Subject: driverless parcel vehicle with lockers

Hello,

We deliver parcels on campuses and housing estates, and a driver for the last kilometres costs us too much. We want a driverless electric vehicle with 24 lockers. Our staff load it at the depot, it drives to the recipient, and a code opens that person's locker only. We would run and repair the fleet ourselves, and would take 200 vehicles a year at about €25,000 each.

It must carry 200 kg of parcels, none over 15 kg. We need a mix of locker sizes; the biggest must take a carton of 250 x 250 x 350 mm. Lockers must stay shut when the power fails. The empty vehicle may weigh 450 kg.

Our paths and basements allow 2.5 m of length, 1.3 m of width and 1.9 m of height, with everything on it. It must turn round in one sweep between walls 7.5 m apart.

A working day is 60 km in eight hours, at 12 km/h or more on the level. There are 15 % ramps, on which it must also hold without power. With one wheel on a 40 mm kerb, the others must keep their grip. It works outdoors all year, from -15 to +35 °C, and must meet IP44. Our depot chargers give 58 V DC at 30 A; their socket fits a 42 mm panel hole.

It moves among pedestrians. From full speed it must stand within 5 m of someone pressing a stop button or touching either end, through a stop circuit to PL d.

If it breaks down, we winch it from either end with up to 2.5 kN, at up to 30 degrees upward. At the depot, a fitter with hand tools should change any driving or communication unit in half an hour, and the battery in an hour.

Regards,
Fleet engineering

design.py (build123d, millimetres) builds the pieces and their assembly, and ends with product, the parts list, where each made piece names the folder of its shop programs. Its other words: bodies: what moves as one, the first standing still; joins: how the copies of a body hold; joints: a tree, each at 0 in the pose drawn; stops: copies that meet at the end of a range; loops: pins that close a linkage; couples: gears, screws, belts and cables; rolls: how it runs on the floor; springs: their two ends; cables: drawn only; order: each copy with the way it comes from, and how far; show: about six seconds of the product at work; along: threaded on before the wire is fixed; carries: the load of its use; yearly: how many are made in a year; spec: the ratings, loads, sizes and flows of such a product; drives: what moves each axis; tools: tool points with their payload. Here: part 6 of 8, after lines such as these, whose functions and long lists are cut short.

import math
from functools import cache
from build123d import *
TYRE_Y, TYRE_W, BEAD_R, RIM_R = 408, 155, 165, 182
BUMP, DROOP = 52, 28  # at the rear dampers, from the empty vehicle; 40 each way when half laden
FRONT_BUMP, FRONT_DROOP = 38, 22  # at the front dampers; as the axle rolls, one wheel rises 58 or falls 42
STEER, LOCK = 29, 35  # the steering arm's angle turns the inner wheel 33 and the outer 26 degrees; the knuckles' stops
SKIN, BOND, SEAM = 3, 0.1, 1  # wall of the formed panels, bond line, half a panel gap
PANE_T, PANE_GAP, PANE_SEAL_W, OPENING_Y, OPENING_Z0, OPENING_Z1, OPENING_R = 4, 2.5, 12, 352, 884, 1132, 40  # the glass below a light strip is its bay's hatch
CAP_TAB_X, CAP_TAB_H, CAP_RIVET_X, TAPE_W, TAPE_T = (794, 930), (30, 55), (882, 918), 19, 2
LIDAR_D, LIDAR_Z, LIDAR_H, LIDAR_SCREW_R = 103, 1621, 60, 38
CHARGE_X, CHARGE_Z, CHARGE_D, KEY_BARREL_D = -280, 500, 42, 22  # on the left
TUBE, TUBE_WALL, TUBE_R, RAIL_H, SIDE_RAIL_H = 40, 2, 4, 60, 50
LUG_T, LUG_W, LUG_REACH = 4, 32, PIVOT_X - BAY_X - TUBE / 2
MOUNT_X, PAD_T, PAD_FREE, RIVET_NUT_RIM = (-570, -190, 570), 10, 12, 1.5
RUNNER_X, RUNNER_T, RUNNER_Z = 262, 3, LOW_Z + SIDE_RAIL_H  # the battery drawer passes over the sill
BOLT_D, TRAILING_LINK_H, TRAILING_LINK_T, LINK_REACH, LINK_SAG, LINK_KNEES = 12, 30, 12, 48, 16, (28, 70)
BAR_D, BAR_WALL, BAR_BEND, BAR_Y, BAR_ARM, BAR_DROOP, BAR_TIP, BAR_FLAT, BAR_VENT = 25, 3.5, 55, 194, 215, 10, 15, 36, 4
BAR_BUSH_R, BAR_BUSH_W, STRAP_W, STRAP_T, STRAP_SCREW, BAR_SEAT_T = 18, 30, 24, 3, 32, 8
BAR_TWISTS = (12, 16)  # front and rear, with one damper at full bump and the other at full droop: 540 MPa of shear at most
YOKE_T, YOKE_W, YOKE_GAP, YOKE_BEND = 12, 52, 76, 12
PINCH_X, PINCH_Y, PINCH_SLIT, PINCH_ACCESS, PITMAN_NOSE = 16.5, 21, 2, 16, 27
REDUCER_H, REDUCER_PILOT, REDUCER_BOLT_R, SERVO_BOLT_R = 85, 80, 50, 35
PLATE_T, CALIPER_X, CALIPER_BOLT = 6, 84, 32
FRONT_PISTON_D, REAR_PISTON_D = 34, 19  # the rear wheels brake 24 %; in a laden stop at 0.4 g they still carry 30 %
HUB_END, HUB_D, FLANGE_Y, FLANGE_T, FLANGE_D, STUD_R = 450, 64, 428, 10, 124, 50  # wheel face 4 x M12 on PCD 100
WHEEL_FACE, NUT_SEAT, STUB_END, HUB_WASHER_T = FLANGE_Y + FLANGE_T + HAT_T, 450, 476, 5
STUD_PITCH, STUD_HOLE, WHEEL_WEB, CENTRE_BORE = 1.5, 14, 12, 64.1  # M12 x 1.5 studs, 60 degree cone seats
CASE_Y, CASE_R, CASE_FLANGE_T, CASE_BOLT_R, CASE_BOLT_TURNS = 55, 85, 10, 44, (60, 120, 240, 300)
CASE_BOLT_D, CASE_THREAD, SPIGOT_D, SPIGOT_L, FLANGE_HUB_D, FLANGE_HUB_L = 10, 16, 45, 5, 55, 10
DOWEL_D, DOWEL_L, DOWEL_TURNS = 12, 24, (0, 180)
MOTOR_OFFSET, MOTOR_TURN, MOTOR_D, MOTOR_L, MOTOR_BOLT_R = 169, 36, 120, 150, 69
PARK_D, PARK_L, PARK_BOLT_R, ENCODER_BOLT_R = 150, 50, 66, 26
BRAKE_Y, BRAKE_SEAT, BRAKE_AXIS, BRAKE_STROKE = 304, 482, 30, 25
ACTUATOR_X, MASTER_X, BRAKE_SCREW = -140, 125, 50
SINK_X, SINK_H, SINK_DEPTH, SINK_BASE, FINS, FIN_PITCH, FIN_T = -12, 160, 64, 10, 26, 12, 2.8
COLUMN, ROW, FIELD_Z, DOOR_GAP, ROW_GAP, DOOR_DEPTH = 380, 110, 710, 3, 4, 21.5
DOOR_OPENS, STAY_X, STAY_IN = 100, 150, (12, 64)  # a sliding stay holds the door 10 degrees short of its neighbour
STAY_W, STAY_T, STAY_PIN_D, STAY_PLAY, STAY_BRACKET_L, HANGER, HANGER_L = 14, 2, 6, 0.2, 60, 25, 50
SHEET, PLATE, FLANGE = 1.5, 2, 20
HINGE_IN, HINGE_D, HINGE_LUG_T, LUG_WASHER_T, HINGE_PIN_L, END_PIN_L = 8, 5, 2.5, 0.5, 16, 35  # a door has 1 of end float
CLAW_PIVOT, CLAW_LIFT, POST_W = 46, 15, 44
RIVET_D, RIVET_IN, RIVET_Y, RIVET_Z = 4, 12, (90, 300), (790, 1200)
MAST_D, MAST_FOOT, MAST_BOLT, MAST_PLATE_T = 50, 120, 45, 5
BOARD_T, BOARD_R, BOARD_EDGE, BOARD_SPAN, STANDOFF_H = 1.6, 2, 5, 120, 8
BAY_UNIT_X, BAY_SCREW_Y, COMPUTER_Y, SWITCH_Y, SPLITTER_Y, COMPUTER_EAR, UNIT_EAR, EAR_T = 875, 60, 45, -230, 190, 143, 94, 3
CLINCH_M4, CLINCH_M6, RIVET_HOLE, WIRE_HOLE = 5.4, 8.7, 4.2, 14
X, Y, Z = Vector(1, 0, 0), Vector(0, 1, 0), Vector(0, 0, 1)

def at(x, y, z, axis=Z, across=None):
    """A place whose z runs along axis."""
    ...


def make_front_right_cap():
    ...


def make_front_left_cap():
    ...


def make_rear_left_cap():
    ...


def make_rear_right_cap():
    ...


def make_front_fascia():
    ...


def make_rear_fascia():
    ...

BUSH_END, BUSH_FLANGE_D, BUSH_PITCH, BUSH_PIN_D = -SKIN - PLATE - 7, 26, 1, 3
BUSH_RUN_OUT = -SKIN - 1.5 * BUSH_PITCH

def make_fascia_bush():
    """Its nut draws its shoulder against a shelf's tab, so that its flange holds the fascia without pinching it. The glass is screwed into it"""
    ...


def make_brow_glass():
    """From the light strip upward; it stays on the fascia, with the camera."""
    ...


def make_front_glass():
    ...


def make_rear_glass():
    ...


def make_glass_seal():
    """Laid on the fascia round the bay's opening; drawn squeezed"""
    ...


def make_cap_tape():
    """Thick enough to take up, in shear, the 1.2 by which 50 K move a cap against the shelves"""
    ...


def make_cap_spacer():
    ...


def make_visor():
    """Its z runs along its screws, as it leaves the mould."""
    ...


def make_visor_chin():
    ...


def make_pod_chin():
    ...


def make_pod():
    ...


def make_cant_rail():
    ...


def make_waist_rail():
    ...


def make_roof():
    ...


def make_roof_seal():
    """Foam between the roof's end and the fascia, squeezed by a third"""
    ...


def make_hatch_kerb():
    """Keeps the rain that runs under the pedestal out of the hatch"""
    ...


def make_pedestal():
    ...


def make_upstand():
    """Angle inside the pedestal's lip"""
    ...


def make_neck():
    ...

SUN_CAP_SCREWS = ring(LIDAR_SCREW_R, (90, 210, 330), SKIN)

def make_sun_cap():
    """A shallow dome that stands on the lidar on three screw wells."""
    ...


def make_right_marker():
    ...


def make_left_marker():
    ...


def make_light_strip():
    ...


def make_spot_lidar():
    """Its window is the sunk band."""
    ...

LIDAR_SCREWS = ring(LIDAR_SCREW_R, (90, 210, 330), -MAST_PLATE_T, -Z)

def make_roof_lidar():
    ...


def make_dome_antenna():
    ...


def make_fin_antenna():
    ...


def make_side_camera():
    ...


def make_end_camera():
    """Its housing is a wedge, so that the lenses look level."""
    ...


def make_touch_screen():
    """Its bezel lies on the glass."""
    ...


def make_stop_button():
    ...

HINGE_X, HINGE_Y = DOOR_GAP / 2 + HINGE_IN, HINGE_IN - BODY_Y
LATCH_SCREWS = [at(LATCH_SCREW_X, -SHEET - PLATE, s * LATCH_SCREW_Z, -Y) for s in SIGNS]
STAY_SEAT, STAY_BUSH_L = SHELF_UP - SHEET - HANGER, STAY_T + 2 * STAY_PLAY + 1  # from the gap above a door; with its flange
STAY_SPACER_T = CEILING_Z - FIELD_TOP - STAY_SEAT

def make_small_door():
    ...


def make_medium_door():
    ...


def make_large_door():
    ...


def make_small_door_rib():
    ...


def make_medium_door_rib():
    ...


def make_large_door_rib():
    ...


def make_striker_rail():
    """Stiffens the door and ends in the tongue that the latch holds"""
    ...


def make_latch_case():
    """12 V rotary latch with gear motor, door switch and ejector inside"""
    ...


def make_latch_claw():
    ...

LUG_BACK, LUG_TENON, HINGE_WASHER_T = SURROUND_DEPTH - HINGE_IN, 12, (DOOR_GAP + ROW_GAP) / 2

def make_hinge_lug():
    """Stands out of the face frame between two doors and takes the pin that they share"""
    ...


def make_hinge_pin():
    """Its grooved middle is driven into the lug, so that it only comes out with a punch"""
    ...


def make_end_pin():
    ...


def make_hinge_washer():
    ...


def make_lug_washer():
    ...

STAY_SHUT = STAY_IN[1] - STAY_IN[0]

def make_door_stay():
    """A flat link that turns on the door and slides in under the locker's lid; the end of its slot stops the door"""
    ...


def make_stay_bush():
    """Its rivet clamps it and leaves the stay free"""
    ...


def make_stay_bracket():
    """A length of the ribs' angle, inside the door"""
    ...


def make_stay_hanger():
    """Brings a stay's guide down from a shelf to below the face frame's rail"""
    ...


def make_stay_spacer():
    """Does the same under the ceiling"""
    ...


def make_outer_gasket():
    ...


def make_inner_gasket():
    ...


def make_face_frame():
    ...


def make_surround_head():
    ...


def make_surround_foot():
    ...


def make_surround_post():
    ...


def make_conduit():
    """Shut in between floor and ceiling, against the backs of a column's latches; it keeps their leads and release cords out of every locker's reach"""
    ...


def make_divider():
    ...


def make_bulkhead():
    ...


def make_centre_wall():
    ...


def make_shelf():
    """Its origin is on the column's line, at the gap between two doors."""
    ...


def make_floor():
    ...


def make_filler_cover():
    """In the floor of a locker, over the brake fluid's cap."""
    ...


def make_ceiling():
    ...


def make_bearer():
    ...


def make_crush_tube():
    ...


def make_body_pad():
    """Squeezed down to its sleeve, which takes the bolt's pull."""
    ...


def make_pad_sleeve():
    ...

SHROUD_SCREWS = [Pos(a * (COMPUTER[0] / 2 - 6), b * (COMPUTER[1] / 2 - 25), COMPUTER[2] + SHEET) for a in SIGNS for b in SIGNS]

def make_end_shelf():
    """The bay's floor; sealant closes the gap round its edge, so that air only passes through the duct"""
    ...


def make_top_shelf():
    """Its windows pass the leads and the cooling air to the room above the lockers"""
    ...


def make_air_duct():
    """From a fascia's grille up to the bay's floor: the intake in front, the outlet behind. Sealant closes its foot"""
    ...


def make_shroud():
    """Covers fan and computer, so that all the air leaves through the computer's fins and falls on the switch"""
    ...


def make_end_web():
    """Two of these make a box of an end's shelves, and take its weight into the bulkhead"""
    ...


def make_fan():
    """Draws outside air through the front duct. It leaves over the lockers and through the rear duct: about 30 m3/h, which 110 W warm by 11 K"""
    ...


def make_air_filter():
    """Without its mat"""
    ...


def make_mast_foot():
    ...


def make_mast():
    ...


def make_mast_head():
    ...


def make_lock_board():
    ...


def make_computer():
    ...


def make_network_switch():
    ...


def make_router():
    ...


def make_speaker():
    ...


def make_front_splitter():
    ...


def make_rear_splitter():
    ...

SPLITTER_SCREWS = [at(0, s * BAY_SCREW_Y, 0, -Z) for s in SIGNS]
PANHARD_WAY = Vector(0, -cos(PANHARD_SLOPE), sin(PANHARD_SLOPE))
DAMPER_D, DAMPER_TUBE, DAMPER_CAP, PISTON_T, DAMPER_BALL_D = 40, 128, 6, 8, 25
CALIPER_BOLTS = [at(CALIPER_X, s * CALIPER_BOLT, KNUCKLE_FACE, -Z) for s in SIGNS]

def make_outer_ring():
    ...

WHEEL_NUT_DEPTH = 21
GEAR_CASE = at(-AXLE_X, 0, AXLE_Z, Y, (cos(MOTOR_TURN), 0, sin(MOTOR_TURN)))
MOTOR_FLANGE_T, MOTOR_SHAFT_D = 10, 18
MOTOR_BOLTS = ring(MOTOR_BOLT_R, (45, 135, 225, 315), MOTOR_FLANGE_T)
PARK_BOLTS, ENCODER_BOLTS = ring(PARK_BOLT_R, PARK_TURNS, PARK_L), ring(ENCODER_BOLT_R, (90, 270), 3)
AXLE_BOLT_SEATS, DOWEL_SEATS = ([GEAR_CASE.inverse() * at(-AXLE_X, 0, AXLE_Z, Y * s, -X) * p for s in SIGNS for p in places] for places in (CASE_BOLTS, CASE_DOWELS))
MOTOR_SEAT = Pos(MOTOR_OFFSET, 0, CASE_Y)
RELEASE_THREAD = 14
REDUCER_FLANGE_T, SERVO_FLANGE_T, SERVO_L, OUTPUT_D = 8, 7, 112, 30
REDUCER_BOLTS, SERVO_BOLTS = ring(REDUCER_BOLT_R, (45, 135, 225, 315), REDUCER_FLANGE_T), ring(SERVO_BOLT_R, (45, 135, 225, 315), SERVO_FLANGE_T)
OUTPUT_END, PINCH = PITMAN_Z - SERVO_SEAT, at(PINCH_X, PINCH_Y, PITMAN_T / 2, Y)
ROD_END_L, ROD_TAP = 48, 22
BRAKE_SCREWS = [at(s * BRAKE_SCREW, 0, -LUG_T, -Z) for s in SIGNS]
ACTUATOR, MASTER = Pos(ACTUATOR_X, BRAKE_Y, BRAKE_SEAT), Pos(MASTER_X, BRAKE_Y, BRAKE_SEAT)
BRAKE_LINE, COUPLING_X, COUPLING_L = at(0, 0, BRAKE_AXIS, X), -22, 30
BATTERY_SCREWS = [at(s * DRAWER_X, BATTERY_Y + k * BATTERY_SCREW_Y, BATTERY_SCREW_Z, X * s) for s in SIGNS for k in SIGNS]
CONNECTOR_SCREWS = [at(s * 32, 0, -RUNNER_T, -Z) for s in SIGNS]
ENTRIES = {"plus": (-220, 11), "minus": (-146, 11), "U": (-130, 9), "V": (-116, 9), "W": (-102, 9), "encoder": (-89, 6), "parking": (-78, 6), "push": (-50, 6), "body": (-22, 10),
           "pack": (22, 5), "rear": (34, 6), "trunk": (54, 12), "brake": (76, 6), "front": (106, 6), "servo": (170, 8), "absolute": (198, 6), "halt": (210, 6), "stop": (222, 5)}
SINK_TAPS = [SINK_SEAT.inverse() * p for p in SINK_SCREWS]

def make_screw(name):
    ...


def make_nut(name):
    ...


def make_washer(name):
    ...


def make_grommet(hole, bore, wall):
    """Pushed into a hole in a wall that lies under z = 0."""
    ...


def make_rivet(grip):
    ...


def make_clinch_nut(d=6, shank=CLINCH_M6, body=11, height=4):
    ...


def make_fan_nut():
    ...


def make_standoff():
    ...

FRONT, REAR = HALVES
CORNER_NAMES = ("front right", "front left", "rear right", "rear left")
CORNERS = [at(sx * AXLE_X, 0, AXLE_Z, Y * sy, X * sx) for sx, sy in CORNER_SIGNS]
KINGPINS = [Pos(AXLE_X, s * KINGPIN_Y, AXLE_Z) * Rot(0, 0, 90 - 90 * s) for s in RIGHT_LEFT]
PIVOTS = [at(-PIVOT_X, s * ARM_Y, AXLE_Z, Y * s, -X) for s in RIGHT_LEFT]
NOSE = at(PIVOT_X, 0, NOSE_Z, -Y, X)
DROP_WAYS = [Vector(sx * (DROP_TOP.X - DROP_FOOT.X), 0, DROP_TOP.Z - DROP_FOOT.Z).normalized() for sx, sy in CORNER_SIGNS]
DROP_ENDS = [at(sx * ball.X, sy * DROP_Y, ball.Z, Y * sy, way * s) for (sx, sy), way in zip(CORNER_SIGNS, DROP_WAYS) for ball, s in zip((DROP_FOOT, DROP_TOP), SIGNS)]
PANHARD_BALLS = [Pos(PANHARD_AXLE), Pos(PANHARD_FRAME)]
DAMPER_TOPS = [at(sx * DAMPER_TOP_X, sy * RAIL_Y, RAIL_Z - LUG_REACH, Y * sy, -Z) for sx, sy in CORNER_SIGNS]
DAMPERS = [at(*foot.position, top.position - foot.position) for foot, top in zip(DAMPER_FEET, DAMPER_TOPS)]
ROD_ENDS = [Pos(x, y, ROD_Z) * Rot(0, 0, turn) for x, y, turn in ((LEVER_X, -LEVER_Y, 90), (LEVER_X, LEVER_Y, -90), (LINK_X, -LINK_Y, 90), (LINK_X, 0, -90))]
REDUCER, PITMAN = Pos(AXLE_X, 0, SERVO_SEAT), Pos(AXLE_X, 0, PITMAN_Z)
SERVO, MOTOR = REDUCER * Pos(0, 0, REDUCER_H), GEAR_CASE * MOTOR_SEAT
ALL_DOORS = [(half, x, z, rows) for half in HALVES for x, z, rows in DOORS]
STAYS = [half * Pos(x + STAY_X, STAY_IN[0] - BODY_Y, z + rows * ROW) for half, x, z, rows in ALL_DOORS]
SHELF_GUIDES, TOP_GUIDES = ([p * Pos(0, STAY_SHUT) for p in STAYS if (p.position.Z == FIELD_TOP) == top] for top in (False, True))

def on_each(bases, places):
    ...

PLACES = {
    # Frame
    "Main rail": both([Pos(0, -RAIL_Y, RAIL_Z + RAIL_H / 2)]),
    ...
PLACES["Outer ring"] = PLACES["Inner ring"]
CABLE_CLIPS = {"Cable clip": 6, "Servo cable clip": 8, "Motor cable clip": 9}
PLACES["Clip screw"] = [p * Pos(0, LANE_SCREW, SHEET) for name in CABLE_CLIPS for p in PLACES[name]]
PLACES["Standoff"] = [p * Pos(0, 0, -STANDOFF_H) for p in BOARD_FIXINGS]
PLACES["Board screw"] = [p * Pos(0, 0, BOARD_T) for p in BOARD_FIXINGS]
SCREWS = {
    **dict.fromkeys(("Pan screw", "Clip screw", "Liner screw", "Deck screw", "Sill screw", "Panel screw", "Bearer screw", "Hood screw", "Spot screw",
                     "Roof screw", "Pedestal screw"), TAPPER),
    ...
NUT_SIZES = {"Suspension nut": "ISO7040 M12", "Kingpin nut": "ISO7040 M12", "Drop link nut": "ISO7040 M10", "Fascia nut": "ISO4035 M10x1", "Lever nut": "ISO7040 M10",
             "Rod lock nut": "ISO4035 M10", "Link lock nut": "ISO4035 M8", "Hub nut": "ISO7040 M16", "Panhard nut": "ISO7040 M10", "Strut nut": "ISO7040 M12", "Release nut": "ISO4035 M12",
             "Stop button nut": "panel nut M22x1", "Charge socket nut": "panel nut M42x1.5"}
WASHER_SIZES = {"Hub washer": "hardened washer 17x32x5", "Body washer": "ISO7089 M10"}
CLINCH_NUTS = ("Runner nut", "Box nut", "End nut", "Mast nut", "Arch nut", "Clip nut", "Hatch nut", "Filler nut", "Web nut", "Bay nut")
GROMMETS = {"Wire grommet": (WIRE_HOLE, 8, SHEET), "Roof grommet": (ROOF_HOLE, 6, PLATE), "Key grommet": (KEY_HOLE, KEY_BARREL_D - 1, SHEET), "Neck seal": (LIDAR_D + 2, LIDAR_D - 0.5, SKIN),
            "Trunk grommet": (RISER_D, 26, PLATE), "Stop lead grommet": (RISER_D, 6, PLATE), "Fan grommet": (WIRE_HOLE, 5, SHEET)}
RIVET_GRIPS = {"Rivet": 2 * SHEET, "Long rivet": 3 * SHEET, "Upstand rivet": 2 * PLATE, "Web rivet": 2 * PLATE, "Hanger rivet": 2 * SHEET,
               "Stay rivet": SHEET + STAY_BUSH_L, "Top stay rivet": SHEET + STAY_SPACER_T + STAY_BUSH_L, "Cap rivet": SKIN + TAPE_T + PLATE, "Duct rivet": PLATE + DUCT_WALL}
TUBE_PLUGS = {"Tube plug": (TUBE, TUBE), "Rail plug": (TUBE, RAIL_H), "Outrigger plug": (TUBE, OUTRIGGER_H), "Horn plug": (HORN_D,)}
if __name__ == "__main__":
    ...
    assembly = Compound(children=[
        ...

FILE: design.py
        *[place * make_floor() for place in PLACES["Floor"]],  # Floor
        *[place * make_centre_wall() for place in PLACES["Centre wall"]],  # Centre wall
        *[place * make_divider() for place in PLACES["Divider"]],  # Divider
        *[place * make_bulkhead() for place in PLACES["Bulkhead"]],  # Bulkhead
        *[place * make_shelf() for place in PLACES["Shelf"]],  # Shelf
        *[place * make_ceiling() for place in PLACES["Ceiling"]],  # Ceiling
        *[place * make_conduit() for place in PLACES["Conduit"]],  # Conduit
        *[place * make_grommet(*GROMMETS["Wire grommet"]) for place in PLACES["Wire grommet"]],  # Wire grommet
        *[place * make_filler_cover() for place in PLACES["Filler cover"]],  # Filler cover
        *[place * make_clinch_nut() for place in PLACES["Filler nut"]],  # Filler nut
        *[place * make_screw(SCREWS["Filler screw"]) for place in PLACES["Filler screw"]],  # Filler screw
        *[place * make_rivet(RIVET_GRIPS["Rivet"]) for place in PLACES["Rivet"]],  # Rivet
        *[place * make_rivet(RIVET_GRIPS["Long rivet"]) for place in PLACES["Long rivet"]],  # Long rivet
        *[place * make_bearer() for place in PLACES["Bearer"]],  # Bearer
        *[place * make_screw(SCREWS["Bearer screw"]) for place in PLACES["Bearer screw"]],  # Bearer screw
        *[place * make_crush_tube() for place in PLACES["Crush tube"]],  # Crush tube
        *[place * make_body_pad() for place in PLACES["Body pad"]],  # Body pad
        *[place * make_pad_sleeve() for place in PLACES["Pad sleeve"]],  # Pad sleeve
        *[place * make_washer(WASHER_SIZES["Body washer"]) for place in PLACES["Body washer"]],  # Body washer
        *[place * make_screw(SCREWS["Body bolt"]) for place in PLACES["Body bolt"]],  # Body bolt
        *[place * make_face_frame() for place in PLACES["Face frame"]],  # Face frame
        *[place * make_surround_head() for place in PLACES["Surround head"]],  # Surround head
        *[place * make_surround_foot() for place in PLACES["Surround foot"]],  # Surround foot
        *[place * make_surround_post() for place in PLACES["Surround post"]],  # Surround post
        *[place * make_screw(SCREWS["Foot screw"]) for place in PLACES["Foot screw"]],  # Foot screw
        *[place * make_screw(SCREWS["Head screw"]) for place in PLACES["Head screw"]],  # Head screw
        *[place * make_waist_rail() for place in PLACES["Waist rail"]],  # Waist rail
        *[place * make_cant_rail() for place in PLACES["Cant rail"]],  # Cant rail
        *[place * make_side_camera() for place in PLACES["Side camera"]],  # Side camera
        *[place * make_small_door() for place in PLACES["Small door"]],  # Small door
        *[place * make_medium_door() for place in PLACES["Medium door"]],  # Medium door
        *[place * make_large_door() for place in PLACES["Large door"]],  # Large door
        *[place * make_small_door_rib() for place in PLACES["Small door rib"]],  # Small door rib
        *[place * make_medium_door_rib() for place in PLACES["Medium door rib"]],  # Medium door rib
        *[place * make_large_door_rib() for place in PLACES["Large door rib"]],  # Large door rib
        *[place * make_striker_rail() for place in PLACES["Striker rail"]],  # Striker rail
        *[place * make_hinge_washer() for place in PLACES["Hinge washer"]],  # Hinge washer
        *[place * make_end_pin() for place in PLACES["End pin"]],  # End pin
        *[place * make_hinge_lug() for place in PLACES["Hinge lug"]],  # Hinge lug
        *[place * make_hinge_pin() for place in PLACES["Hinge pin"]],  # Hinge pin
        *[place * make_lug_washer() for place in PLACES["Lug washer"]],  # Lug washer
        *[place * make_stay_bracket() for place in PLACES["Stay bracket"]],  # Stay bracket
        *[place * make_door_stay() for place in PLACES["Door stay"]],  # Door stay
        *[place * make_stay_hanger() for place in PLACES["Stay hanger"]],  # Stay hanger
        *[place * make_rivet(RIVET_GRIPS["Hanger rivet"]) for place in PLACES["Hanger rivet"]],  # Hanger rivet
        *[place * make_stay_spacer() for place in PLACES["Stay spacer"]],  # Stay spacer
        *[place * make_stay_bush() for place in PLACES["Stay bush"]],  # Stay bush
        *[place * make_rivet(RIVET_GRIPS["Stay rivet"]) for place in PLACES["Stay rivet"]],  # Stay rivet
        *[place * make_rivet(RIVET_GRIPS["Top stay rivet"]) for place in PLACES["Top stay rivet"]],  # Top stay rivet
        *[place * make_outer_gasket() for place in PLACES["Outer gasket"]],  # Outer gasket
        *[place * make_inner_gasket() for place in PLACES["Inner gasket"]],  # Inner gasket
        *[place * make_latch_case() for place in PLACES["Latch case"]],  # Latch case
        *[place * make_latch_claw() for place in PLACES["Latch claw"]],  # Latch claw
        *[place * make_screw(SCREWS["Latch screw"]) for place in PLACES["Latch screw"]],  # Latch screw
        *[place * make_lock_board() for place in PLACES["Lock board"]],  # Lock board
        *[place * make_end_shelf() for place in PLACES["End shelf"]],  # End shelf
        *[place * make_top_shelf() for place in PLACES["Top shelf"]],  # Top shelf
        *[place * make_clinch_nut() for place in PLACES["End nut"]],  # End nut
        *[place * make_screw(SCREWS["End screw"]) for place in PLACES["End screw"]],  # End screw
        *[place * make_end_web() for place in PLACES["End web"]],  # End web
        *[place * make_clinch_nut() for place in PLACES["Web nut"]],  # Web nut
        *[place * make_screw(SCREWS["Web screw"]) for place in PLACES["Web screw"]],  # Web screw
        *[place * make_rivet(RIVET_GRIPS["Web rivet"]) for place in PLACES["Web rivet"]],  # Web rivet
        *[place * make_computer() for place in PLACES["Computer"]],  # Computer
        *[place * make_network_switch() for place in PLACES["Network switch"]],  # Network switch
        *[place * make_front_splitter() for place in PLACES["Front splitter"]],  # Front splitter
        *[place * make_speaker() for place in PLACES["Speaker"]],  # Speaker
        *[place * make_router() for place in PLACES["Router"]],  # Router
        *[place * make_rear_splitter() for place in PLACES["Rear splitter"]],  # Rear splitter
        *[place * make_screw(SCREWS["Bay screw"]) for place in PLACES["Bay screw"]],  # Bay screw
        *[place * make_clinch_nut() for place in PLACES["Bay nut"]],  # Bay nut
        *[place * make_grommet(*GROMMETS["Trunk grommet"]) for place in PLACES["Trunk grommet"]],  # Trunk grommet
        *[place * make_grommet(*GROMMETS["Stop lead grommet"]) for place in PLACES["Stop lead grommet"]],  # Stop lead grommet
        *[place * make_air_duct() for place in PLACES["Air duct"]],  # Air duct
        *[place * make_rivet(RIVET_GRIPS["Duct rivet"]) for place in PLACES["Duct rivet"]],  # Duct rivet
        *[place * make_air_filter() for place in PLACES["Air filter"]],  # Air filter
        *[place * make_fan() for place in PLACES["Fan"]],  # Fan
        *[place * make_screw(SCREWS["Fan screw"]) for place in PLACES["Fan screw"]],  # Fan screw
        *[place * make_screw(SCREWS["Filter screw"]) for place in PLACES["Filter screw"]],  # Filter screw
        *[place * make_fan_nut() for place in PLACES["Fan nut"]],  # Fan nut
        *[place * make_shroud() for place in PLACES["Shroud"]],  # Shroud
        *[place * make_screw(SCREWS["Shroud screw"]) for place in PLACES["Shroud screw"]],  # Shroud screw
        *[place * make_grommet(*GROMMETS["Fan grommet"]) for place in PLACES["Fan grommet"]],  # Fan grommet
        *[place * make_fascia_bush() for place in PLACES["Fascia bush"]],  # Fascia bush
        *[place * make_nut(NUT_SIZES["Fascia nut"]) for place in PLACES["Fascia nut"]],  # Fascia nut
        *[place * make_glass_seal() for place in PLACES["Glass seal"]],  # Glass seal
        *[place * make_screw(SCREWS["Glass screw"]) for place in PLACES["Glass screw"]],  # Glass screw
        *[place * make_brow_glass() for place in PLACES["Brow glass"]],  # Brow glass
        *[place * make_cap_tape() for place in PLACES["Cap tape"]],  # Cap tape
        *[place * make_cap_spacer() for place in PLACES["Cap spacer"]],  # Cap spacer
        *[place * make_rivet(RIVET_GRIPS["Cap rivet"]) for place in PLACES["Cap rivet"]],  # Cap rivet
        *[place * make_front_fascia() for place in PLACES["Front fascia"]],  # Front fascia
        *[place * make_rear_fascia() for place in PLACES["Rear fascia"]],  # Rear fascia
        *[place * make_front_glass() for place in PLACES["Front glass"]],  # Front glass
        *[place * make_rear_glass() for place in PLACES["Rear glass"]],  # Rear glass
        *[place * make_light_strip() for place in PLACES["Front light strip"]],  # Front light strip
        *[place * make_light_strip() for place in PLACES["Rear light strip"]],  # Rear light strip
        *[place * make_touch_screen() for place in PLACES["Touch screen"]],  # Touch screen
        *[place * make_end_camera() for place in PLACES["End camera"]],  # End camera
        *[place * make_front_right_cap() for place in PLACES["Front right cap"]],  # Front right cap
        *[place * make_front_left_cap() for place in PLACES["Front left cap"]],  # Front left cap
        *[place * make_rear_left_cap() for place in PLACES["Rear left cap"]],  # Rear left cap
        *[place * make_rear_right_cap() for place in PLACES["Rear right cap"]],  # Rear right cap
        *[place * make_right_marker() for place in PLACES["Right marker"]],  # Right marker
        *[place * make_left_marker() for place in PLACES["Left marker"]],  # Left marker
        *[place * make_stop_button() for place in PLACES["Stop button"]],  # Stop button
        *[place * make_nut(NUT_SIZES["Stop button nut"]) for place in PLACES["Stop button nut"]],  # Stop button nut
        *[place * make_visor() for place in PLACES["Visor"]],  # Visor
        *[place * make_screw(SCREWS["Hood screw"]) for place in PLACES["Hood screw"]],  # Hood screw
        *[place * make_visor_chin() for place in PLACES["Visor chin"]],  # Visor chin
        *[place * make_pod_chin() for place in PLACES["Pod chin"]],  # Pod chin
        *[place * make_spot_lidar() for place in PLACES["Spot lidar"]],  # Spot lidar
        *[place * make_screw(SCREWS["Spot screw"]) for place in PLACES["Spot screw"]],  # Spot screw
        *[place * make_roof() for place in PLACES["Roof"]],  # Roof
        *[place * make_screw(SCREWS["Roof screw"]) for place in PLACES["Roof screw"]],  # Roof screw
        *[place * make_roof_seal() for place in PLACES["Roof seal"]],  # Roof seal
        *[place * make_hatch_kerb() for place in PLACES["Hatch kerb"]],  # Hatch kerb
        *[place * make_grommet(*GROMMETS["Roof grommet"]) for place in PLACES["Roof grommet"]],  # Roof grommet
        *[place * make_pod() for place in PLACES["Pod"]],  # Pod
        *[place * make_dome_antenna() for place in PLACES["Dome antenna"]],  # Dome antenna
        *[place * make_fin_antenna() for place in PLACES["Fin antenna"]],  # Fin antenna
        *[place * make_upstand() for place in PLACES["Upstand"]],  # Upstand
        *[place * make_rivet(RIVET_GRIPS["Upstand rivet"]) for place in PLACES["Upstand rivet"]],  # Upstand rivet
        *[place * make_pedestal() for place in PLACES["Pedestal"]],  # Pedestal
        *[place * make_screw(SCREWS["Pedestal screw"]) for place in PLACES["Pedestal screw"]],  # Pedestal screw
        *[place * make_neck() for place in PLACES["Neck"]],  # Neck
        *[place * make_grommet(*GROMMETS["Neck seal"]) for place in PLACES["Neck seal"]],  # Neck seal
        *[place * make_mast_foot() for place in PLACES["Mast foot"]],  # Mast foot
        *[place * make_mast() for place in PLACES["Mast"]],  # Mast
        *[place * make_mast_head() for place in PLACES["Mast head"]],  # Mast head
        *[place * make_clinch_nut() for place in PLACES["Mast nut"]],  # Mast nut
        *[place * make_screw(SCREWS["Mast screw"]) for place in PLACES["Mast screw"]],  # Mast screw
        *[place * make_roof_lidar() for place in PLACES["Roof lidar"]],  # Roof lidar
        *[place * make_sun_cap() for place in PLACES["Sun cap"]],  # Sun cap
        *[place * make_screw(SCREWS["Lidar screw"]) for place in PLACES["Lidar screw"]],  # Lidar screw
        *[place * make_outer_ring() for place in PLACES["Outer ring"]],  # Outer ring
        *[place * make_screw(SCREWS["Clip screw"]) for place in PLACES["Clip screw"]],  # Clip screw
        *[place * make_standoff() for place in PLACES["Standoff"]],  # Standoff
        *[place * make_screw(SCREWS["Board screw"]) for place in PLACES["Board screw"]],  # Board screw
    ])


# ======================================================================== The product
def copies(name, *which):
    """The names of a piece's copies: all, or those with these indices."""
    return [f"{name}-{k + 1}" for k in which or range(len(PLACES[name]))]


def one(name, k=0):
    return f"{name}-{k + 1}"


def every(*names):
    return [copy for name in names for copy in copies(name)]


def share(name, k, of):
    """The k-th of so many equal runs of a piece's copies."""
    n = len(PLACES[name]) // of
    return copies(name, *range(k * n, (k + 1) * n))


def flat(lists):
    return [item for items in lists for item in items]


def place_of(copy):
    name, number = copy.rsplit("-", 1)
    return PLACES[name][int(number) - 1]


def xyz(v):
    return [round(c, 5) + 0.0 for c in v]


def axis_of(place):
    return Plane(place).z_dir


def thread(d, place, start, end, male=False, pitch=None):
    coarse = {4: 0.7, 5: 0.8, 6: 1, 8: 1.25, 10: 1.5, 12: 1.75, 16: 2}
    return {"male": male, "d": d, "pitch": pitch or coarse[d], "from": xyz((place * Pos(0, 0, start)).position), "to": xyz((place * Pos(0, 0, end)).position)}


def tapped(d, places, start, depth):
    return [thread(d, place, -start, -start - depth) for place in places]


RED, GREY, BLACK = "#f0301c paint", "#3c444e paint", "#17181a paint"
STEEL, STRONG_STEEL, ALUMINIUM, EXTRUSION = "mild steel S235", "structural steel S355", "aluminium 5052-H32", "aluminium 6063-T6"
MADE = [
    (STEEL, BLACK, ("Main rail", "Upper cross member", "Lower cross member", "Pivot member", "Side rail", "Post", "End tie", "Outrigger", "Bumper bar", "Lug", "Front runner", "Rear runner",
                    "Connector bracket", "Brake bracket", "Pivot lug", "Link lug", "Bar seat", "Damper lug", "Servo bracket", "Bearing housing", "Battery drawer",
                    "Nose lug", "Panhard post", "Panhard diagonal", "Panhard lug", "Tow eye", "Bumper strut", "Drawer keeper", "Drawbar gusset", "Nose eye", "Panhard ear")),
    (STRONG_STEEL, BLACK, ("Horn", "Trailing arm", "Trailing link", "Drop link lug", "Drawbar", "Front beam", "Yoke", "Lock stop", "Axle tube", "Axle flange", "Rear caliper plate")),
    (STEEL, "zinc steel", ("Bearing retainer", "Bearing spacer", "Cross rod", "Drag link", "Panhard rod", "Drop link", "Brake link", "Fascia bush")),
    (STRONG_STEEL, "zinc steel", ("Steering arm", "Knuckle", "Stub axle", "Knuckle lever", "Front caliper plate")),
    ("steel C45", "zinc steel", ("Front hub", "Rear hub")),
    ("alloy steel 42CrMo4", "blackened steel", ("Half shaft", "Kingpin")),
    ("alloy steel 42CrMo4", "zinc steel", ("Link spacer",)),
    ("alloy steel 42CrMo4", BLACK, ("Roll bar",)),
    ("phosphor bronze", "bronze", ("Kingpin bush",)),
    ("spring steel", "#c0281e paint", ("Coil spring", "Front spring")),
    ("steel DC01", "light grey paint", ("Electrical box", "Box lid")),
    ("stainless steel 304", "stainless steel", ("Door stay",)),
    (ALUMINIUM, "aluminium", ("Floor", "Ceiling", "Centre wall", "Divider", "Bulkhead", "Shelf", "End shelf", "Top shelf", "End web", "Shroud", "Filler cover", "Hatch tab", "Belly pan", "Mast foot", "Mast head")),
    (ALUMINIUM, RED, ("Small door", "Medium door", "Large door", "Striker rail")),
    (ALUMINIUM, GREY, ("Roof",)),
    (ALUMINIUM, BLACK, ("Wheel liner", "Face frame", "Hinge lug")),
    (EXTRUSION, RED, ("Surround head", "Surround foot", "Surround post", "Cant rail", "Waist rail", "Small door rib", "Medium door rib", "Large door rib", "Stay bracket")),
    (EXTRUSION, "aluminium", ("Bearer", "Crush tube", "Pad sleeve", "Mast", "Skirt clip", "Arch tab", "Panel bracket", "Upstand", "Conduit", "Stay hanger")),
    (EXTRUSION, "black anodised aluminium", ("Heat sink",)),
    ("ABS", RED, ("Right skirt", "Left skirt", "Service hatch", "Right fender", "Left fender", "Front right cap", "Front left cap", "Rear left cap", "Rear right cap")),
    ("ASA", "#3c444e plastic", ("End panel", "Pedestal", "Neck")),
    ("ASA", "#2b2f36 plastic", ("Front fascia", "Rear fascia")),
    ("ASA", "#1c1e21 plastic", ("Bumper", "Sensor pocket", "Waist cover", "Air duct")),
    ("PVC", "#232528 plastic", ("Sill",)),
    ("PC", "#07080a plastic", ("Front glass", "Rear glass", "Brow glass")),
    ("acrylic", "#07080a plastic", ("Pocket window",)),
    ("ASA", RED, ("Pod",)),
    ("ASA", BLACK, ("Visor", "Visor chin", "Pod chin", "Sun cap")),
    ("rubber NR", "black rubber", ("Body pad",)),
    ("foam", "black rubber", ("Outer gasket", "Inner gasket", "Lid seal", "Roof seal", "Hatch kerb")),
    ("FR4", "green", ("Lock board", "Control board")),
]
OWN_THREADS = {
    "Kingpin": [thread(12, FRONT, -YOKE_GAP / 2 - YOKE_T - 17, -YOKE_GAP / 2 - 5, male=True)],
    **dict.fromkeys(("Stub axle", "Half shaft"), [thread(16, FRONT, STUB_END, HUB_END + 2, male=True)]),
    "Steering arm": tapped(8, [PINCH], PINCH_Y + PINCH_SLIT / 2, PINCH_Y - PINCH_SLIT / 2),
    "Brake link": [thread(8, FRONT, 0, COUPLING_L)],
    "Heat sink": tapped(5, SINK_TAPS, EAR_T + SHEET, SINK_BASE - 1),
    "Fascia bush": [thread(10, FRONT, BUSH_END, BUSH_RUN_OUT, male=True, pitch=BUSH_PITCH), thread(5, FRONT, PANE_GAP, BUSH_END)],
}


def unit(name, material, finish, grams, threads=()):
    return {"bought": name, "material": material, "finish": finish, "grams": grams, **({"threads": list(threads)} if threads else {})}


TRANSAXLE, REDUCER_NAME = "transaxle gearbox 12:1, two helical stages and bevel differential in oil, side gears splined JIS D 2001 25 x 18 x 1.25", "planetary reducer 80:1, 90 flange, splined shaft, 110 Nm, 220 Nm peak"
MOTOR_NAME, SERVO_NAME = "permanent-magnet motor 48 V 2 kW, 8 Nm, 27 Nm peak, with thermistor", "servo motor 48 V 400 W, 60 flange, with multiturn absolute encoder, PL d, that has two separate outputs"
PARK_NAME, DAMPER_NAME = "spring-applied electromagnetic holding brake 24 V 40 W, 32 Nm, with hand release", "coil-over damper with spherical eyes, 225 between them, 80 stroke"
FRONT_DAMPER_NAME, NOSE_NAME = "coil-over damper with spherical eyes, 225 between them, 60 stroke", "sealed spherical suspension bush 12x32x60"
ACTUATOR_NAME, MASTER_NAME = "ball screw linear actuator 24 V 120 W, 2 kN, 25 stroke, with CAN driver, two hard-wired stop inputs and a check-back contact", "tandem master cylinder 19 mm with long-necked reservoir, level switch, return spring and pressure sensor"
WHEEL_NAME, LATCH_NAME, ROD_END_NAME = "alloy wheel 13 x 5J, 4 x 100, with tyre 155/50 R13", "rotary latch with 600:1 gear motor, 12 V 1.5 A pulse, door switch, ejector, hand release and lead guard", "rod end SA10, M10, with boot"
CAST, LENS, DAMPER_THREAD = "aluminium A380", "PC", thread(DAMPER_D, FRONT, 24, 70, male=True, pitch=1.5)
BOUGHT = {
    **{name: {"bought": size} for name, size in {**SCREWS, **NUT_SIZES, **WASHER_SIZES}.items()},
    **{name: {"bought": "CLINCH M6"} for name in CLINCH_NUTS},
    **{name: {"bought": f"RIVET {RIVET_D}x{grip:g}", "material": ALUMINIUM, "finish": "aluminium"} for name, grip in RIVET_GRIPS.items()},
    "Hub washer": unit(WASHER_SIZES["Hub washer"], "steel C45", "zinc steel", 23),
    **{name: unit(f"slit push-in grommet for a {hole:g} hole in {wall:g} sheet, bore {bore:g}", "rubber EPDM", "black rubber", round(hole / 10)) for name, (hole, bore, wall) in GROMMETS.items()},
    **{name: unit(f"rubber-lined stand-off cable clip {d} mm", "stainless steel 304", "stainless steel", 12) for name, d in CABLE_CLIPS.items()},
    "Wheel nut": unit("closed wheel nut M12x1.5, 60 degree cone", "bolt steel 23MnB4", "zinc steel", 38, [thread(BOLT_D, FRONT, 0, WHEEL_NUT_DEPTH, pitch=STUD_PITCH)]),
    "Hinge pin": unit(f"centre-grooved pin ISO 8742 {HINGE_D}x{HINGE_PIN_L}", "stainless steel 303", "stainless steel", 2.5),
    "Flange dowel": {"bought": f"ISO2338 {DOWEL_D}x{DOWEL_L}"},
    **{name: unit(f"ribbed plug for tube {'x'.join(map(str, size))}x{TUBE_WALL}", "LDPE", "black plastic", round(sum(size) / 10)) for name, size in TUBE_PLUGS.items()},
    "Kingpin shim": unit("shim washer 20.2x34, picked from 0.2 to 2", "stainless steel 304", "stainless steel", 4),
    "Lug washer": unit("acetal washer 5.2x10x0.5", "acetal (POM)", "black plastic", 0.05),
    "Stay bush": unit(f"flanged spacer bush {RIVET_HOLE:g}x{STAY_PIN_D}x{STAY_BUSH_L:g}", "brass C360", "brass", 1),

    "Stay spacer": unit(f"spacer washer {RIVET_HOLE:g}x20x{STAY_SPACER_T:g}", "aluminium 6061-T6", "aluminium", 4),
    "Cap spacer": unit(f"spacer washer {RIVET_HOLE:g}x10x{TAPE_T}", "aluminium 6061-T6", "aluminium", 0.4),
    "Cap tape": unit(f"acrylic foam tape {TAPE_W} x {TAPE_T}, cut to length", "foam", "#55585c rubber", 4),
    "Glass seal": unit(f"self-adhesive EPDM sponge strip {PANE_SEAL_W} x 3, cut to length", "foam", "black rubber", 12),
    "Glass screw": unit("pin-hexagon flanged button screw M5x16, black", "stainless steel 304", "blackened steel", 3, [thread(5, FRONT, -16, 0, male=True)]),
    "Fan nut": {"bought": "CLINCH M4"},
    "Air filter": unit("filter guard for a 92 mm fan, with G3 mat", "PA6", "black plastic", 25),
    "Release handle": unit("twist-lock T-handle for a Bowden cable, M12 barrel", STEEL, "#c0281e plastic", 90, [thread(BOLT_D, FRONT, -RELEASE_THREAD, 0, male=True)]),
    "End pin": unit(f"grooved pin ISO 8741 {HINGE_D}x{END_PIN_L}", "stainless steel 303", "stainless steel", 5),
    "Grease nipple": unit("grease nipple DIN 71412 A M6", STEEL, "zinc steel", 3, [thread(6, FRONT, -6, 0, male=True)]),
    "Fan": unit("axial fan 92 x 25, 12 V 4 W, 130 m3/h, 80 Pa", "PBT-GF30", "black plastic", 110),
    "Standoff": {"bought": f"STANDOFF M3x{STANDOFF_H}"},
    "Inner ring": {"bought": "BEARING 6205"},
    "Outer ring": {"bought": "BEARING 6205"},
    "Stop button nut": unit(NUT_SIZES["Stop button nut"], "PA6", "black plastic", 3, [thread(22, FRONT, 0, 5, pitch=1)]),
    "Charge socket nut": unit(NUT_SIZES["Charge socket nut"], "PA6", "black plastic", 6, [thread(CHARGE_D, FRONT, 0, 6, pitch=1.5)]),
    "Charge socket": unit("charging socket 58 V 30 A with plug-present contact and flap, IP55", "PA6", "black plastic", 90, [thread(CHARGE_D, FRONT, -16, 0, male=True, pitch=1.5)]),
    "Waist sleeve": unit("flanged compression limiter 6.6x10x3", "stainless steel 304", "stainless steel", 2),
    "Hinge washer": unit(f"acetal spacer washer 5.2x10x{HINGE_WASHER_T:g}", "acetal (POM)", "black plastic", 0.2),
    "Spring seat": unit("threaded spring seat M40x1.5", "aluminium 6061-T6", "aluminium", 55, [thread(DAMPER_D, FRONT, -8, 6, pitch=1.5)]),
    "Seat lock ring": unit("lock ring M40x1.5", "aluminium 6061-T6", "aluminium", 16, [thread(DAMPER_D, FRONT, 0, 4, pitch=1.5)]),
    "Rivet nut": unit("rivet nut M10", STEEL, "zinc steel", 12, tapped(10, [FRONT], -RIVET_NUT_RIM, 21 + RIVET_NUT_RIM)),
    "Bumper nut": unit("flush rivet nut M8", STEEL, "zinc steel", 6, tapped(8, [FRONT], 0, 17)),
    "Key": unit("parallel key DIN 6885 A 8x7x40", "steel C45", "steel", 17),
    "Wheel stud": unit("knurled wheel stud M12x1.5x39", "bolt steel 23MnB4", "zinc steel", 42, [thread(BOLT_D, FRONT, 39, 18, male=True, pitch=STUD_PITCH)]),  # drawn without its knurl
    "Shaft seal": unit("radial shaft seal 30x47x7", "rubber NBR", "black rubber", 15),
    "Bar bush": unit(f"slit D-bush for a {BAR_D} mm anti-roll bar, 90 Shore A", "TPU", "black rubber", 24),
    "Bar strap": unit(f"pressed strap for an anti-roll bar's D-bush, holes {2 * STRAP_SCREW} apart", STEEL, "zinc steel", 95),
    "Nose socket": unit(NOSE_NAME, STEEL, "zinc steel", 100),
    "Nose ball": unit(NOSE_NAME, "bearing steel 100Cr6", "chrome", 95),
    "Damper body": unit(DAMPER_NAME, STEEL, BLACK, 620, [DAMPER_THREAD]),
    "Damper rod": unit(DAMPER_NAME, STEEL, "chrome", 380),
    "Front damper body": unit(FRONT_DAMPER_NAME, STEEL, BLACK, 600, [DAMPER_THREAD]),
    "Front damper rod": unit(FRONT_DAMPER_NAME, STEEL, "chrome", 360),
    "Front damper ball": unit(FRONT_DAMPER_NAME, "bearing steel 100Cr6", "chrome", 42),
    "Damper ball": unit(DAMPER_NAME, "bearing steel 100Cr6", "chrome", 42),
    "Rod end": unit(ROD_END_NAME, STEEL, "zinc steel", 50, [thread(10, at(0, 0, 0, X), ROD_END_L, 18, male=True)]),
    "Rod end ball": unit(ROD_END_NAME, "bearing steel 100Cr6", "chrome", 16),
    "Reducer case": unit(REDUCER_NAME, CAST, "aluminium", 1400, tapped(5, on_each([Pos(0, 0, REDUCER_H)], SERVO_BOLTS), SERVO_FLANGE_T, 12)),
    "Reducer output": unit(REDUCER_NAME, "alloy steel 42CrMo4", "steel", 700),
    "Reducer sun": unit(REDUCER_NAME, "alloy steel 42CrMo4", "steel", 250),
    "Servo stator": unit(SERVO_NAME, CAST, BLACK, 1000),
    "Servo rotor": unit(SERVO_NAME, "steel C45", "steel", 400),
    "Transaxle case": unit(TRANSAXLE, CAST, "aluminium", 3600, tapped(CASE_BOLT_D, AXLE_BOLT_SEATS, CASE_FLANGE_T, CASE_THREAD) + tapped(8, on_each([MOTOR_SEAT], MOTOR_BOLTS), MOTOR_FLANGE_T, 14)),
    **{name: unit(TRANSAXLE, "case-hardening steel 16MnCr5", "steel", grams) for name, grams in (("Differential", 2400), ("Side gear", 320), ("Countershaft", 1500), ("Input pinion", 520))},
    "Motor stator": unit(MOTOR_NAME, CAST, "aluminium", 6500, tapped(6, on_each([Pos(0, 0, MOTOR_L)], PARK_BOLTS), PARK_L, 14)),
    "Motor rotor": unit(MOTOR_NAME, "steel C45", "steel", 3000),
    "Parking brake": unit(PARK_NAME, STEEL, "zinc steel", 3900, tapped(4, on_each([Pos(0, 0, PARK_L)], ENCODER_BOLTS), 3, 12)),
    "Friction disc": unit(PARK_NAME, STEEL, "dark grey paint", 350),
    "Encoder": unit("magnetic shaft encoder 5 V, 4096 counts, PL d, with two separate outputs", CAST, BLACK, 70),
    "Brake disc": unit("brake disc 200 x 10, 4 x 100", "cast iron", "steel", 2200),
    **{name: unit(f"hydraulic brake caliper, {piston} mm piston, with pads", CAST, "dark grey paint", 700, tapped(8, CALIPER_BOLTS, PLATE_T, 17))
       for name, piston in (("Caliper", FRONT_PISTON_D), ("Rear caliper", REAR_PISTON_D))},
    "Wheel": unit(WHEEL_NAME, "aluminium A356", "#6c6e73 paint", 4600),
    "Tyre": unit(WHEEL_NAME, "rubber NR", "#222223 rubber", 4400),
    "Brake actuator": unit(ACTUATOR_NAME, CAST, "aluminium", 1700, tapped(8, BRAKE_SCREWS, LUG_T, 15)),
    "Actuator rod": unit(ACTUATOR_NAME, "stainless steel 304", "chrome", 250, [thread(8, BRAKE_LINE, COUPLING_X - ACTUATOR_X + 12, COUPLING_X - ACTUATOR_X, male=True)]),
    "Master cylinder": unit(MASTER_NAME, CAST, "aluminium", 750, tapped(8, BRAKE_SCREWS, LUG_T, 15)),
    "Master piston": unit(MASTER_NAME, "steel C45", "steel", 150, [thread(8, BRAKE_LINE, COUPLING_X + COUPLING_L - 12 - MASTER_X, COUPLING_X + COUPLING_L + 8 - MASTER_X, male=True)]),
    "Battery": unit("LiFePO4 battery pack 51.2 V 100 Ah with BMS protection, thermistors, 150 A fuse, and a switched charge port with 40 A fuse", "steel DC01", "dark blue paint", 47000, tapped(6, BATTERY_SCREWS, PLATE, 14)),
    "Battery connector": unit("floating blind-mate connector IP67, 80 V 160 A, with charging, pilot and CAN contacts", "PBT-GF30", "black plastic", 260, tapped(5, CONNECTOR_SCREWS, RUNNER_T, 12)),
    "Cable entry": unit(f"split snap-in cable entry strip IP65 with strain relief, {len(ENTRIES)} cables", "TPE", "black rubber", 90),
    **{name: unit(kind, CAST, finish, grams) for name, kind, finish, grams in (
        ("Traction inverter", "motor controller 48 V 150 A with CAN, encoder input and feed-through, brake output, and two-channel safe torque off with check-back", "aluminium", 2100),
        ("Contactor", "DC contactor 200 A, 12 V coil, with precharge and mirror contact", BLACK, 450), ("Main switch", "main switch with circuit breaker 80 V 125 A", "#c0281e paint", 350),
        ("Converter", "DC converter 48 V to 12 V 30 A and 24 V 15 A", "aluminium", 700), ("Steering driver", "servo driver 48 V 30 A with CAN, encoder feed-through, and two-channel safe torque off with check-back", BLACK, 600),
        ("Fuse block", "fuse block 58 V 125 A with negative bar and six blade fuses", BLACK, 140),
        ("Safety controller", "two-channel safety controller 12 V 3 W, PL d, with test pulses, 8.2 kilohm edge inputs, two encoder inputs, four pairs of outputs whose delay is set for each cause, four check-back inputs", "#e8c020 paint", 260))},
    "Computer": unit("finned driving computer 12 V 90 W with GPU, RTK receiver, inertial unit and data recorder", CAST, BLACK, 3800, tapped(4, SHROUD_SCREWS, SHEET, 10)),
    "Network switch": unit("Ethernet switch and lidar interface 12 V 60 W, 8 ports, five with fused 12 V 1 A outputs", CAST, BLACK, 450),
    "Router": unit("cellular router 12 V 10 W", CAST, "aluminium", 650),
    "Speaker": unit("active speaker 12 V 10 W", CAST, BLACK, 500),
    "Splitter": unit("sealed harness splitter 12 V 25 A, with keyed sockets and self-resetting fuses", CAST, BLACK, 160, tapped(5, SPLITTER_SCREWS, 0, 12)),
    **dict.fromkeys(("Front splitter", "Rear splitter"), unit("harness splitter 12 V 25 A, with ears, keyed sockets and self-resetting fuses", CAST, BLACK, 160)),
    "Latch case": unit(LATCH_NAME, "steel DC01", "zinc steel", 160, tapped(4, LATCH_SCREWS, SHEET + PLATE, 10.5)),
    "Latch claw": unit(LATCH_NAME, STEEL, "zinc steel", 14),
    "Touch edge": unit("bumper safety edge with 8.2 kilohm end resistor", "rubber EPDM", "#1a1a1b rubber", 650),
    "Radar": unit("close-range radar 77 GHz 12 V 3 W", "PBT-GF30", "black plastic", 160),
    "Headlamp": unit("LED lamp 12 V 8 W, flush, with a reflector that throws the beam level", LENS, "#66727c plastic", 280),
    **{f"{corner} lamp": unit(f"upright LED lamp 12 V 4 W with {'tail light, stop light' if 'Rear' in corner else 'position light'} and indicator, {corner.lower()}", LENS, colour, 130)
       for corner, colour in (("Front right", "#b4b0ba plastic"), ("Front left", "#b4b0ba plastic"), ("Rear left", "#8c1016 plastic"), ("Rear right", "#8c1016 plastic"))},
    **{f"{hand} marker": unit(f"LED side marker 12 V 1 W, {hand.lower()} hand", LENS, "#c9c4c4 plastic", 20) for hand in ("Right", "Left")},
    "Front light strip": unit("LED light strip 12 V 6 W, white", LENS, "#d8dadc plastic", 60),
    "Rear light strip": unit("LED light strip 12 V 6 W, red", LENS, "#d04060 plastic", 60),
    "Touch screen": unit("touch screen 8 inch 12 V 8 W with code reader", LENS, "#14171c plastic", 700),
    "End camera": unit("stereo camera 1080p 12 V 2 W", LENS, "black plastic", 60),
    "Side camera": unit("side camera 1080p 12 V 2 W", LENS, "#d8281a plastic", 45),
    "Stop button": unit("emergency stop button 22 mm, two normally closed contacts", "PA6", "#8c1016 plastic", 50, [thread(22, FRONT, -14, 0, male=True, pitch=1)]),
    "Spot lidar": unit("blind-spot lidar 12 V 8 W, 360 x 30 degrees through a band window, Ethernet", CAST, "#10202a paint", 480),
    "Roof lidar": unit("16-line lidar 905 nm 12 V 9 W, Ethernet", CAST, "#101822 paint", 850,
                       tapped(4, LIDAR_SCREWS, MAST_PLATE_T, 9) + tapped(4, on_each([Pos(0, 0, LIDAR_H)], SUN_CAP_SCREWS), SKIN, 11)),
    "Dome antenna": unit("GNSS antenna 5 V, low dome, adhesive base", "ASA", "#3c444e plastic", 320),
    "Fin antenna": unit("GNSS and cellular fin antenna 5 V, two leads, adhesive base", "ASA", "black plastic", 140),
}
PIECES = {name: {"folder": name.lower().replace(" ", "_"), "material": material, "finish": finish, **({"threads": OWN_THREADS[name]} if name in OWN_THREADS else {})}
          for material, finish, names in MADE for name in names} | BOUGHT

# ---- What moves as one
DOOR_PIECES = {1: "Small door", 2: "Medium door", 3: "Large door"}
DOOR_COPIES = [one(DOOR_PIECES[door[3]], sum(other[3] == door[3] for other in ALL_DOORS[:k])) for k, door in enumerate(ALL_DOORS)]
DOOR_PARTS = [[door, door.replace("-", " rib-"), one("Striker rail", k), one("Stay bracket", k)] for k, door in enumerate(DOOR_COPIES)]
STAY_PARTS = [[one(name, k) for name in ("Door stay", "Stay bush", "Stay rivet")] for k in range(len(STAYS))]
FRONT_BEARINGS, CALIPERS, END_NAMES = ((0, 4), (1, 5)), every("Caliper", "Rear caliper"), ("front", "rear")
DAMPER_BODIES, DAMPER_RODS, SPRINGS = every("Front damper body", "Damper body"), every("Front damper rod", "Damper rod"), every("Front spring", "Coil spring")
DAMPER_BALLS = ("Front damper ball", "Damper ball")
STAY_GUIDES = [one("Stay bush", len(STAYS) + [p.position for p in SHELF_GUIDES + TOP_GUIDES].index((stay * Pos(0, STAY_SHUT)).position)) for stay in STAYS]


def drop_pin(n):
    """What stays with the lug (even n) or with the bar (odd n) at the n-th end of a drop link."""
    return [one("Rod end ball", 6 + n), one("Link spacer", 8 + n), one("Drop link bolt", n), one("Drop link nut", n)]


def axle_parts(end):
    feet = [one(name, 4 + 2 * end + k) for name in ("Damper bolt", "Suspension nut") for k in (0, 1)] + copies(DAMPER_BALLS[end], 0, 1)
    return share("Damper lug", end, 2) + share("Drop link lug", end, 2) + feet + drop_pin(4 * end) + drop_pin(4 * end + 2) + [one("Nose eye", end), one("Nose socket", end)]


def wheel_parts(k):
    return [one(name, k) for name in ("Wheel", "Tyre", "Brake disc")] + share("Wheel stud", k, 4) + share("Wheel nut", k, 4)


RODS = every("Cross rod", "Drag link", "Panhard rod", "Drop link")


def rod_parts(k):
    return [RODS[k], *share("Rod end", k, len(RODS)), *share("Rod lock nut", k, len(RODS))]


LEVER_PARTS = [[copy for k in ends for copy in (one("Rod end ball", k), one("Link spacer", k), every("Lever bolt", "Arm bolt")[k], one("Lever nut", k))] for ends in ((0, 2), (1,), (3,))]
BODIES = {
    "frame": [],
    "front axle": axle_parts(0) + copies("Link spacer", 4, 5) + ["Rod end ball-5", "Panhard bolt-1", "Panhard nut-1"] + every(
        "Drawbar", "Drawbar gusset", "Panhard ear", "Front beam", "Yoke", "Lock stop", "Kingpin", "Kingpin shim", "Kingpin nut", "Servo bracket",
        "Reducer case", "Reducer screw", "Servo stator", "Servo screw"),
    "rear axle": axle_parts(1) + copies("Outer ring", 2, 3) + share("Caliper screw", 1, 2) + ["Nose ball-4", "Pivot bolt-3", "Suspension nut-12"] + every(
        "Trailing arm", "Link lug", "Rear caliper", "Flange dowel",
        "Axle tube", "Axle flange", "Axle flange screw", "Bearing housing", "Rear caliper plate", "Shaft seal", "Bearing retainer", "Retainer screw", "Transaxle case", "Motor stator",
        "Motor screw", "Parking brake", "Parking brake screw", "Encoder", "Encoder screw"),
    **{f"{CORNER_NAMES[k]} knuckle": [one(name, k) for name in ("Knuckle", "Knuckle lever", "Stub axle", "Front caliper plate", "Bearing spacer", "Hub washer", "Hub nut", "Caliper", "Grease nipple")]
       + share("Kingpin bush", k, 2) + share("Caliper screw", k, 4) + copies("Inner ring", *FRONT_BEARINGS[k]) + LEVER_PARTS[k] for k in (0, 1)},
    **{f"{CORNER_NAMES[k]} wheel": wheel_parts(k) + [one("Front hub", k)] + copies("Outer ring", *FRONT_BEARINGS[k]) for k in (0, 1)},
    **{f"{CORNER_NAMES[k]} wheel": wheel_parts(k) + [one(name, k - 2) for name in ("Rear hub", "Half shaft", "Key", "Side gear")]
       + [one(name, k) for name in ("Inner ring", "Hub washer", "Hub nut")] for k in (2, 3)},
    "differential": every("Differential"),
    "countershaft": every("Countershaft"),
    "drive rotor": every("Input pinion", "Motor rotor", "Friction disc"),
    "steering arm": every("Steering arm", "Pinch bolt", "Reducer output") + LEVER_PARTS[2],
    "steering rotor": every("Reducer sun", "Servo rotor"),
    "cross rod": rod_parts(0),
    "drag link": rod_parts(1),
    "panhard rod": rod_parts(2),
    "trailing link": every("Trailing link") + copies("Nose eye", 2, 3) + copies("Nose socket", 2, 3),
    **{f"{corner} bar arm": drop_pin(2 * k + 1) + [one("Roll bar", k // 2)] * (k % 2 == 0) for k, corner in enumerate(CORNER_NAMES)},
    **{f"{corner} drop link": rod_parts(3 + k) for k, corner in enumerate(CORNER_NAMES)},
    **{f"{corner} damper rod": [DAMPER_RODS[k]] for k, corner in enumerate(CORNER_NAMES)},
    **{f"{corner} damper body": [DAMPER_BODIES[k], one("Spring seat", k), one("Seat lock ring", k)] for k, corner in enumerate(CORNER_NAMES)},
    "brake rod": every("Actuator rod", "Brake link", "Link lock nut", "Master piston"),
    **{f"door {k + 1}": parts + STAY_PARTS[k][1:] for k, parts in enumerate(DOOR_PARTS)},
    **{f"stay {k + 1}": parts[:1] for k, parts in enumerate(STAY_PARTS)},
    **{f"latch {k + 1}": [claw] for k, claw in enumerate(copies("Latch claw"))},
}


def joint(name, on, place, axis, kind="hinge", moves=None, **more):
    return {"name": name, "type": kind, "on": on, "moves": moves or name, "at": xyz(place.position), "axis": xyz(axis), **more}


AXLES, STAY_MIDDLE = ("front axle", "rear axle"), Pos(0, 0, STAY_SEAT - STAY_PLAY - STAY_T / 2)
JOINTS = [
    # Each axle swings and rolls on a ball, and one link keeps it from slewing. Its anti-roll bar turns in the bushes as it swings, and twists as it rolls.
    joint("rear axle", "frame", PIVOTS[0], Z, "ball"),
    joint("trailing link", "frame", PIVOTS[1], X, "ball"),
    joint("front axle", "frame", NOSE, Z, "ball"),
    joint("panhard rod", "frame", PANHARD_BALLS[1], PANHARD_WAY, "ball"),
    *(joint(f"{corner} damper rod", "frame", DAMPER_TOPS[k], axis_of(DAMPERS[k]), "ball") for k, corner in enumerate(CORNER_NAMES)),
    *(joint(f"{corner} damper body", f"{corner} damper rod", DAMPERS[k], axis_of(DAMPERS[k]), "slide", range=[-FRONT_DROOP, FRONT_BUMP] if k < 2 else [-DROOP, BUMP]) for k, corner in enumerate(CORNER_NAMES)),
    *(joint(f"{end} bar", "frame", PLACES["Roll bar"][k], Y, moves=f"{end} right bar arm") for k, end in enumerate(END_NAMES)),
    *(joint(f"{end} bar twist", f"{end} right bar arm", PLACES["Roll bar"][k], Y, moves=f"{end} left bar arm", range=[-BAR_TWISTS[k], BAR_TWISTS[k]], flexes=one("Roll bar", k))
      for k, end in enumerate(END_NAMES)),
    *(joint(f"{corner} drop link", f"{corner} bar arm", DROP_ENDS[2 * k + 1], DROP_WAYS[k], "ball") for k, corner in enumerate(CORNER_NAMES)),
    joint("steering", "front axle", PITMAN, Z, moves="steering arm", range=[-STEER, STEER]),
    joint("steering rotor", "front axle", SERVO, Z),
    *(joint(f"{CORNER_NAMES[k]} knuckle", "front axle", KINGPINS[k], Z) for k in (0, 1)),
    joint("drag link", "steering arm", ROD_ENDS[3], Z),
    joint("cross rod", "front right knuckle", ROD_ENDS[0], Z),
    *(joint(f"{corner} wheel", f"{corner} knuckle" if k < 2 else "rear axle", CORNERS[k] * Pos(0, 0, TYRE_Y), Y) for k, corner in enumerate(CORNER_NAMES)),
    joint("traction", "rear axle", GEAR_CASE, Y, moves="differential"),
    joint("countershaft", "rear axle", PLACES["Countershaft"][0], Y),
    joint("drive rotor", "rear axle", MOTOR, Y),
    joint("brake", "frame", ACTUATOR * BRAKE_LINE, X, "slide", moves="brake rod", range=[0, BRAKE_STROKE]),
    *(joint(f"latch {k + 1}", "frame", place, -Plane(place).x_dir, range=[0, CLAW_LIFT]) for k, place in enumerate(PLACES["Latch claw"])),
    *(joint(f"door {k + 1}", "frame", half * Pos(x + HINGE_X, HINGE_Y, z + rows * ROW / 2), -Z, range=[0, DOOR_OPENS], after={f"latch {k + 1}": CLAW_LIFT}, holds_by="hand")
      for k, (half, x, z, rows) in enumerate(ALL_DOORS)),
    *(joint(f"stay {k + 1}", f"door {k + 1}", stay * STAY_MIDDLE, Z) for k, stay in enumerate(STAYS)),
]
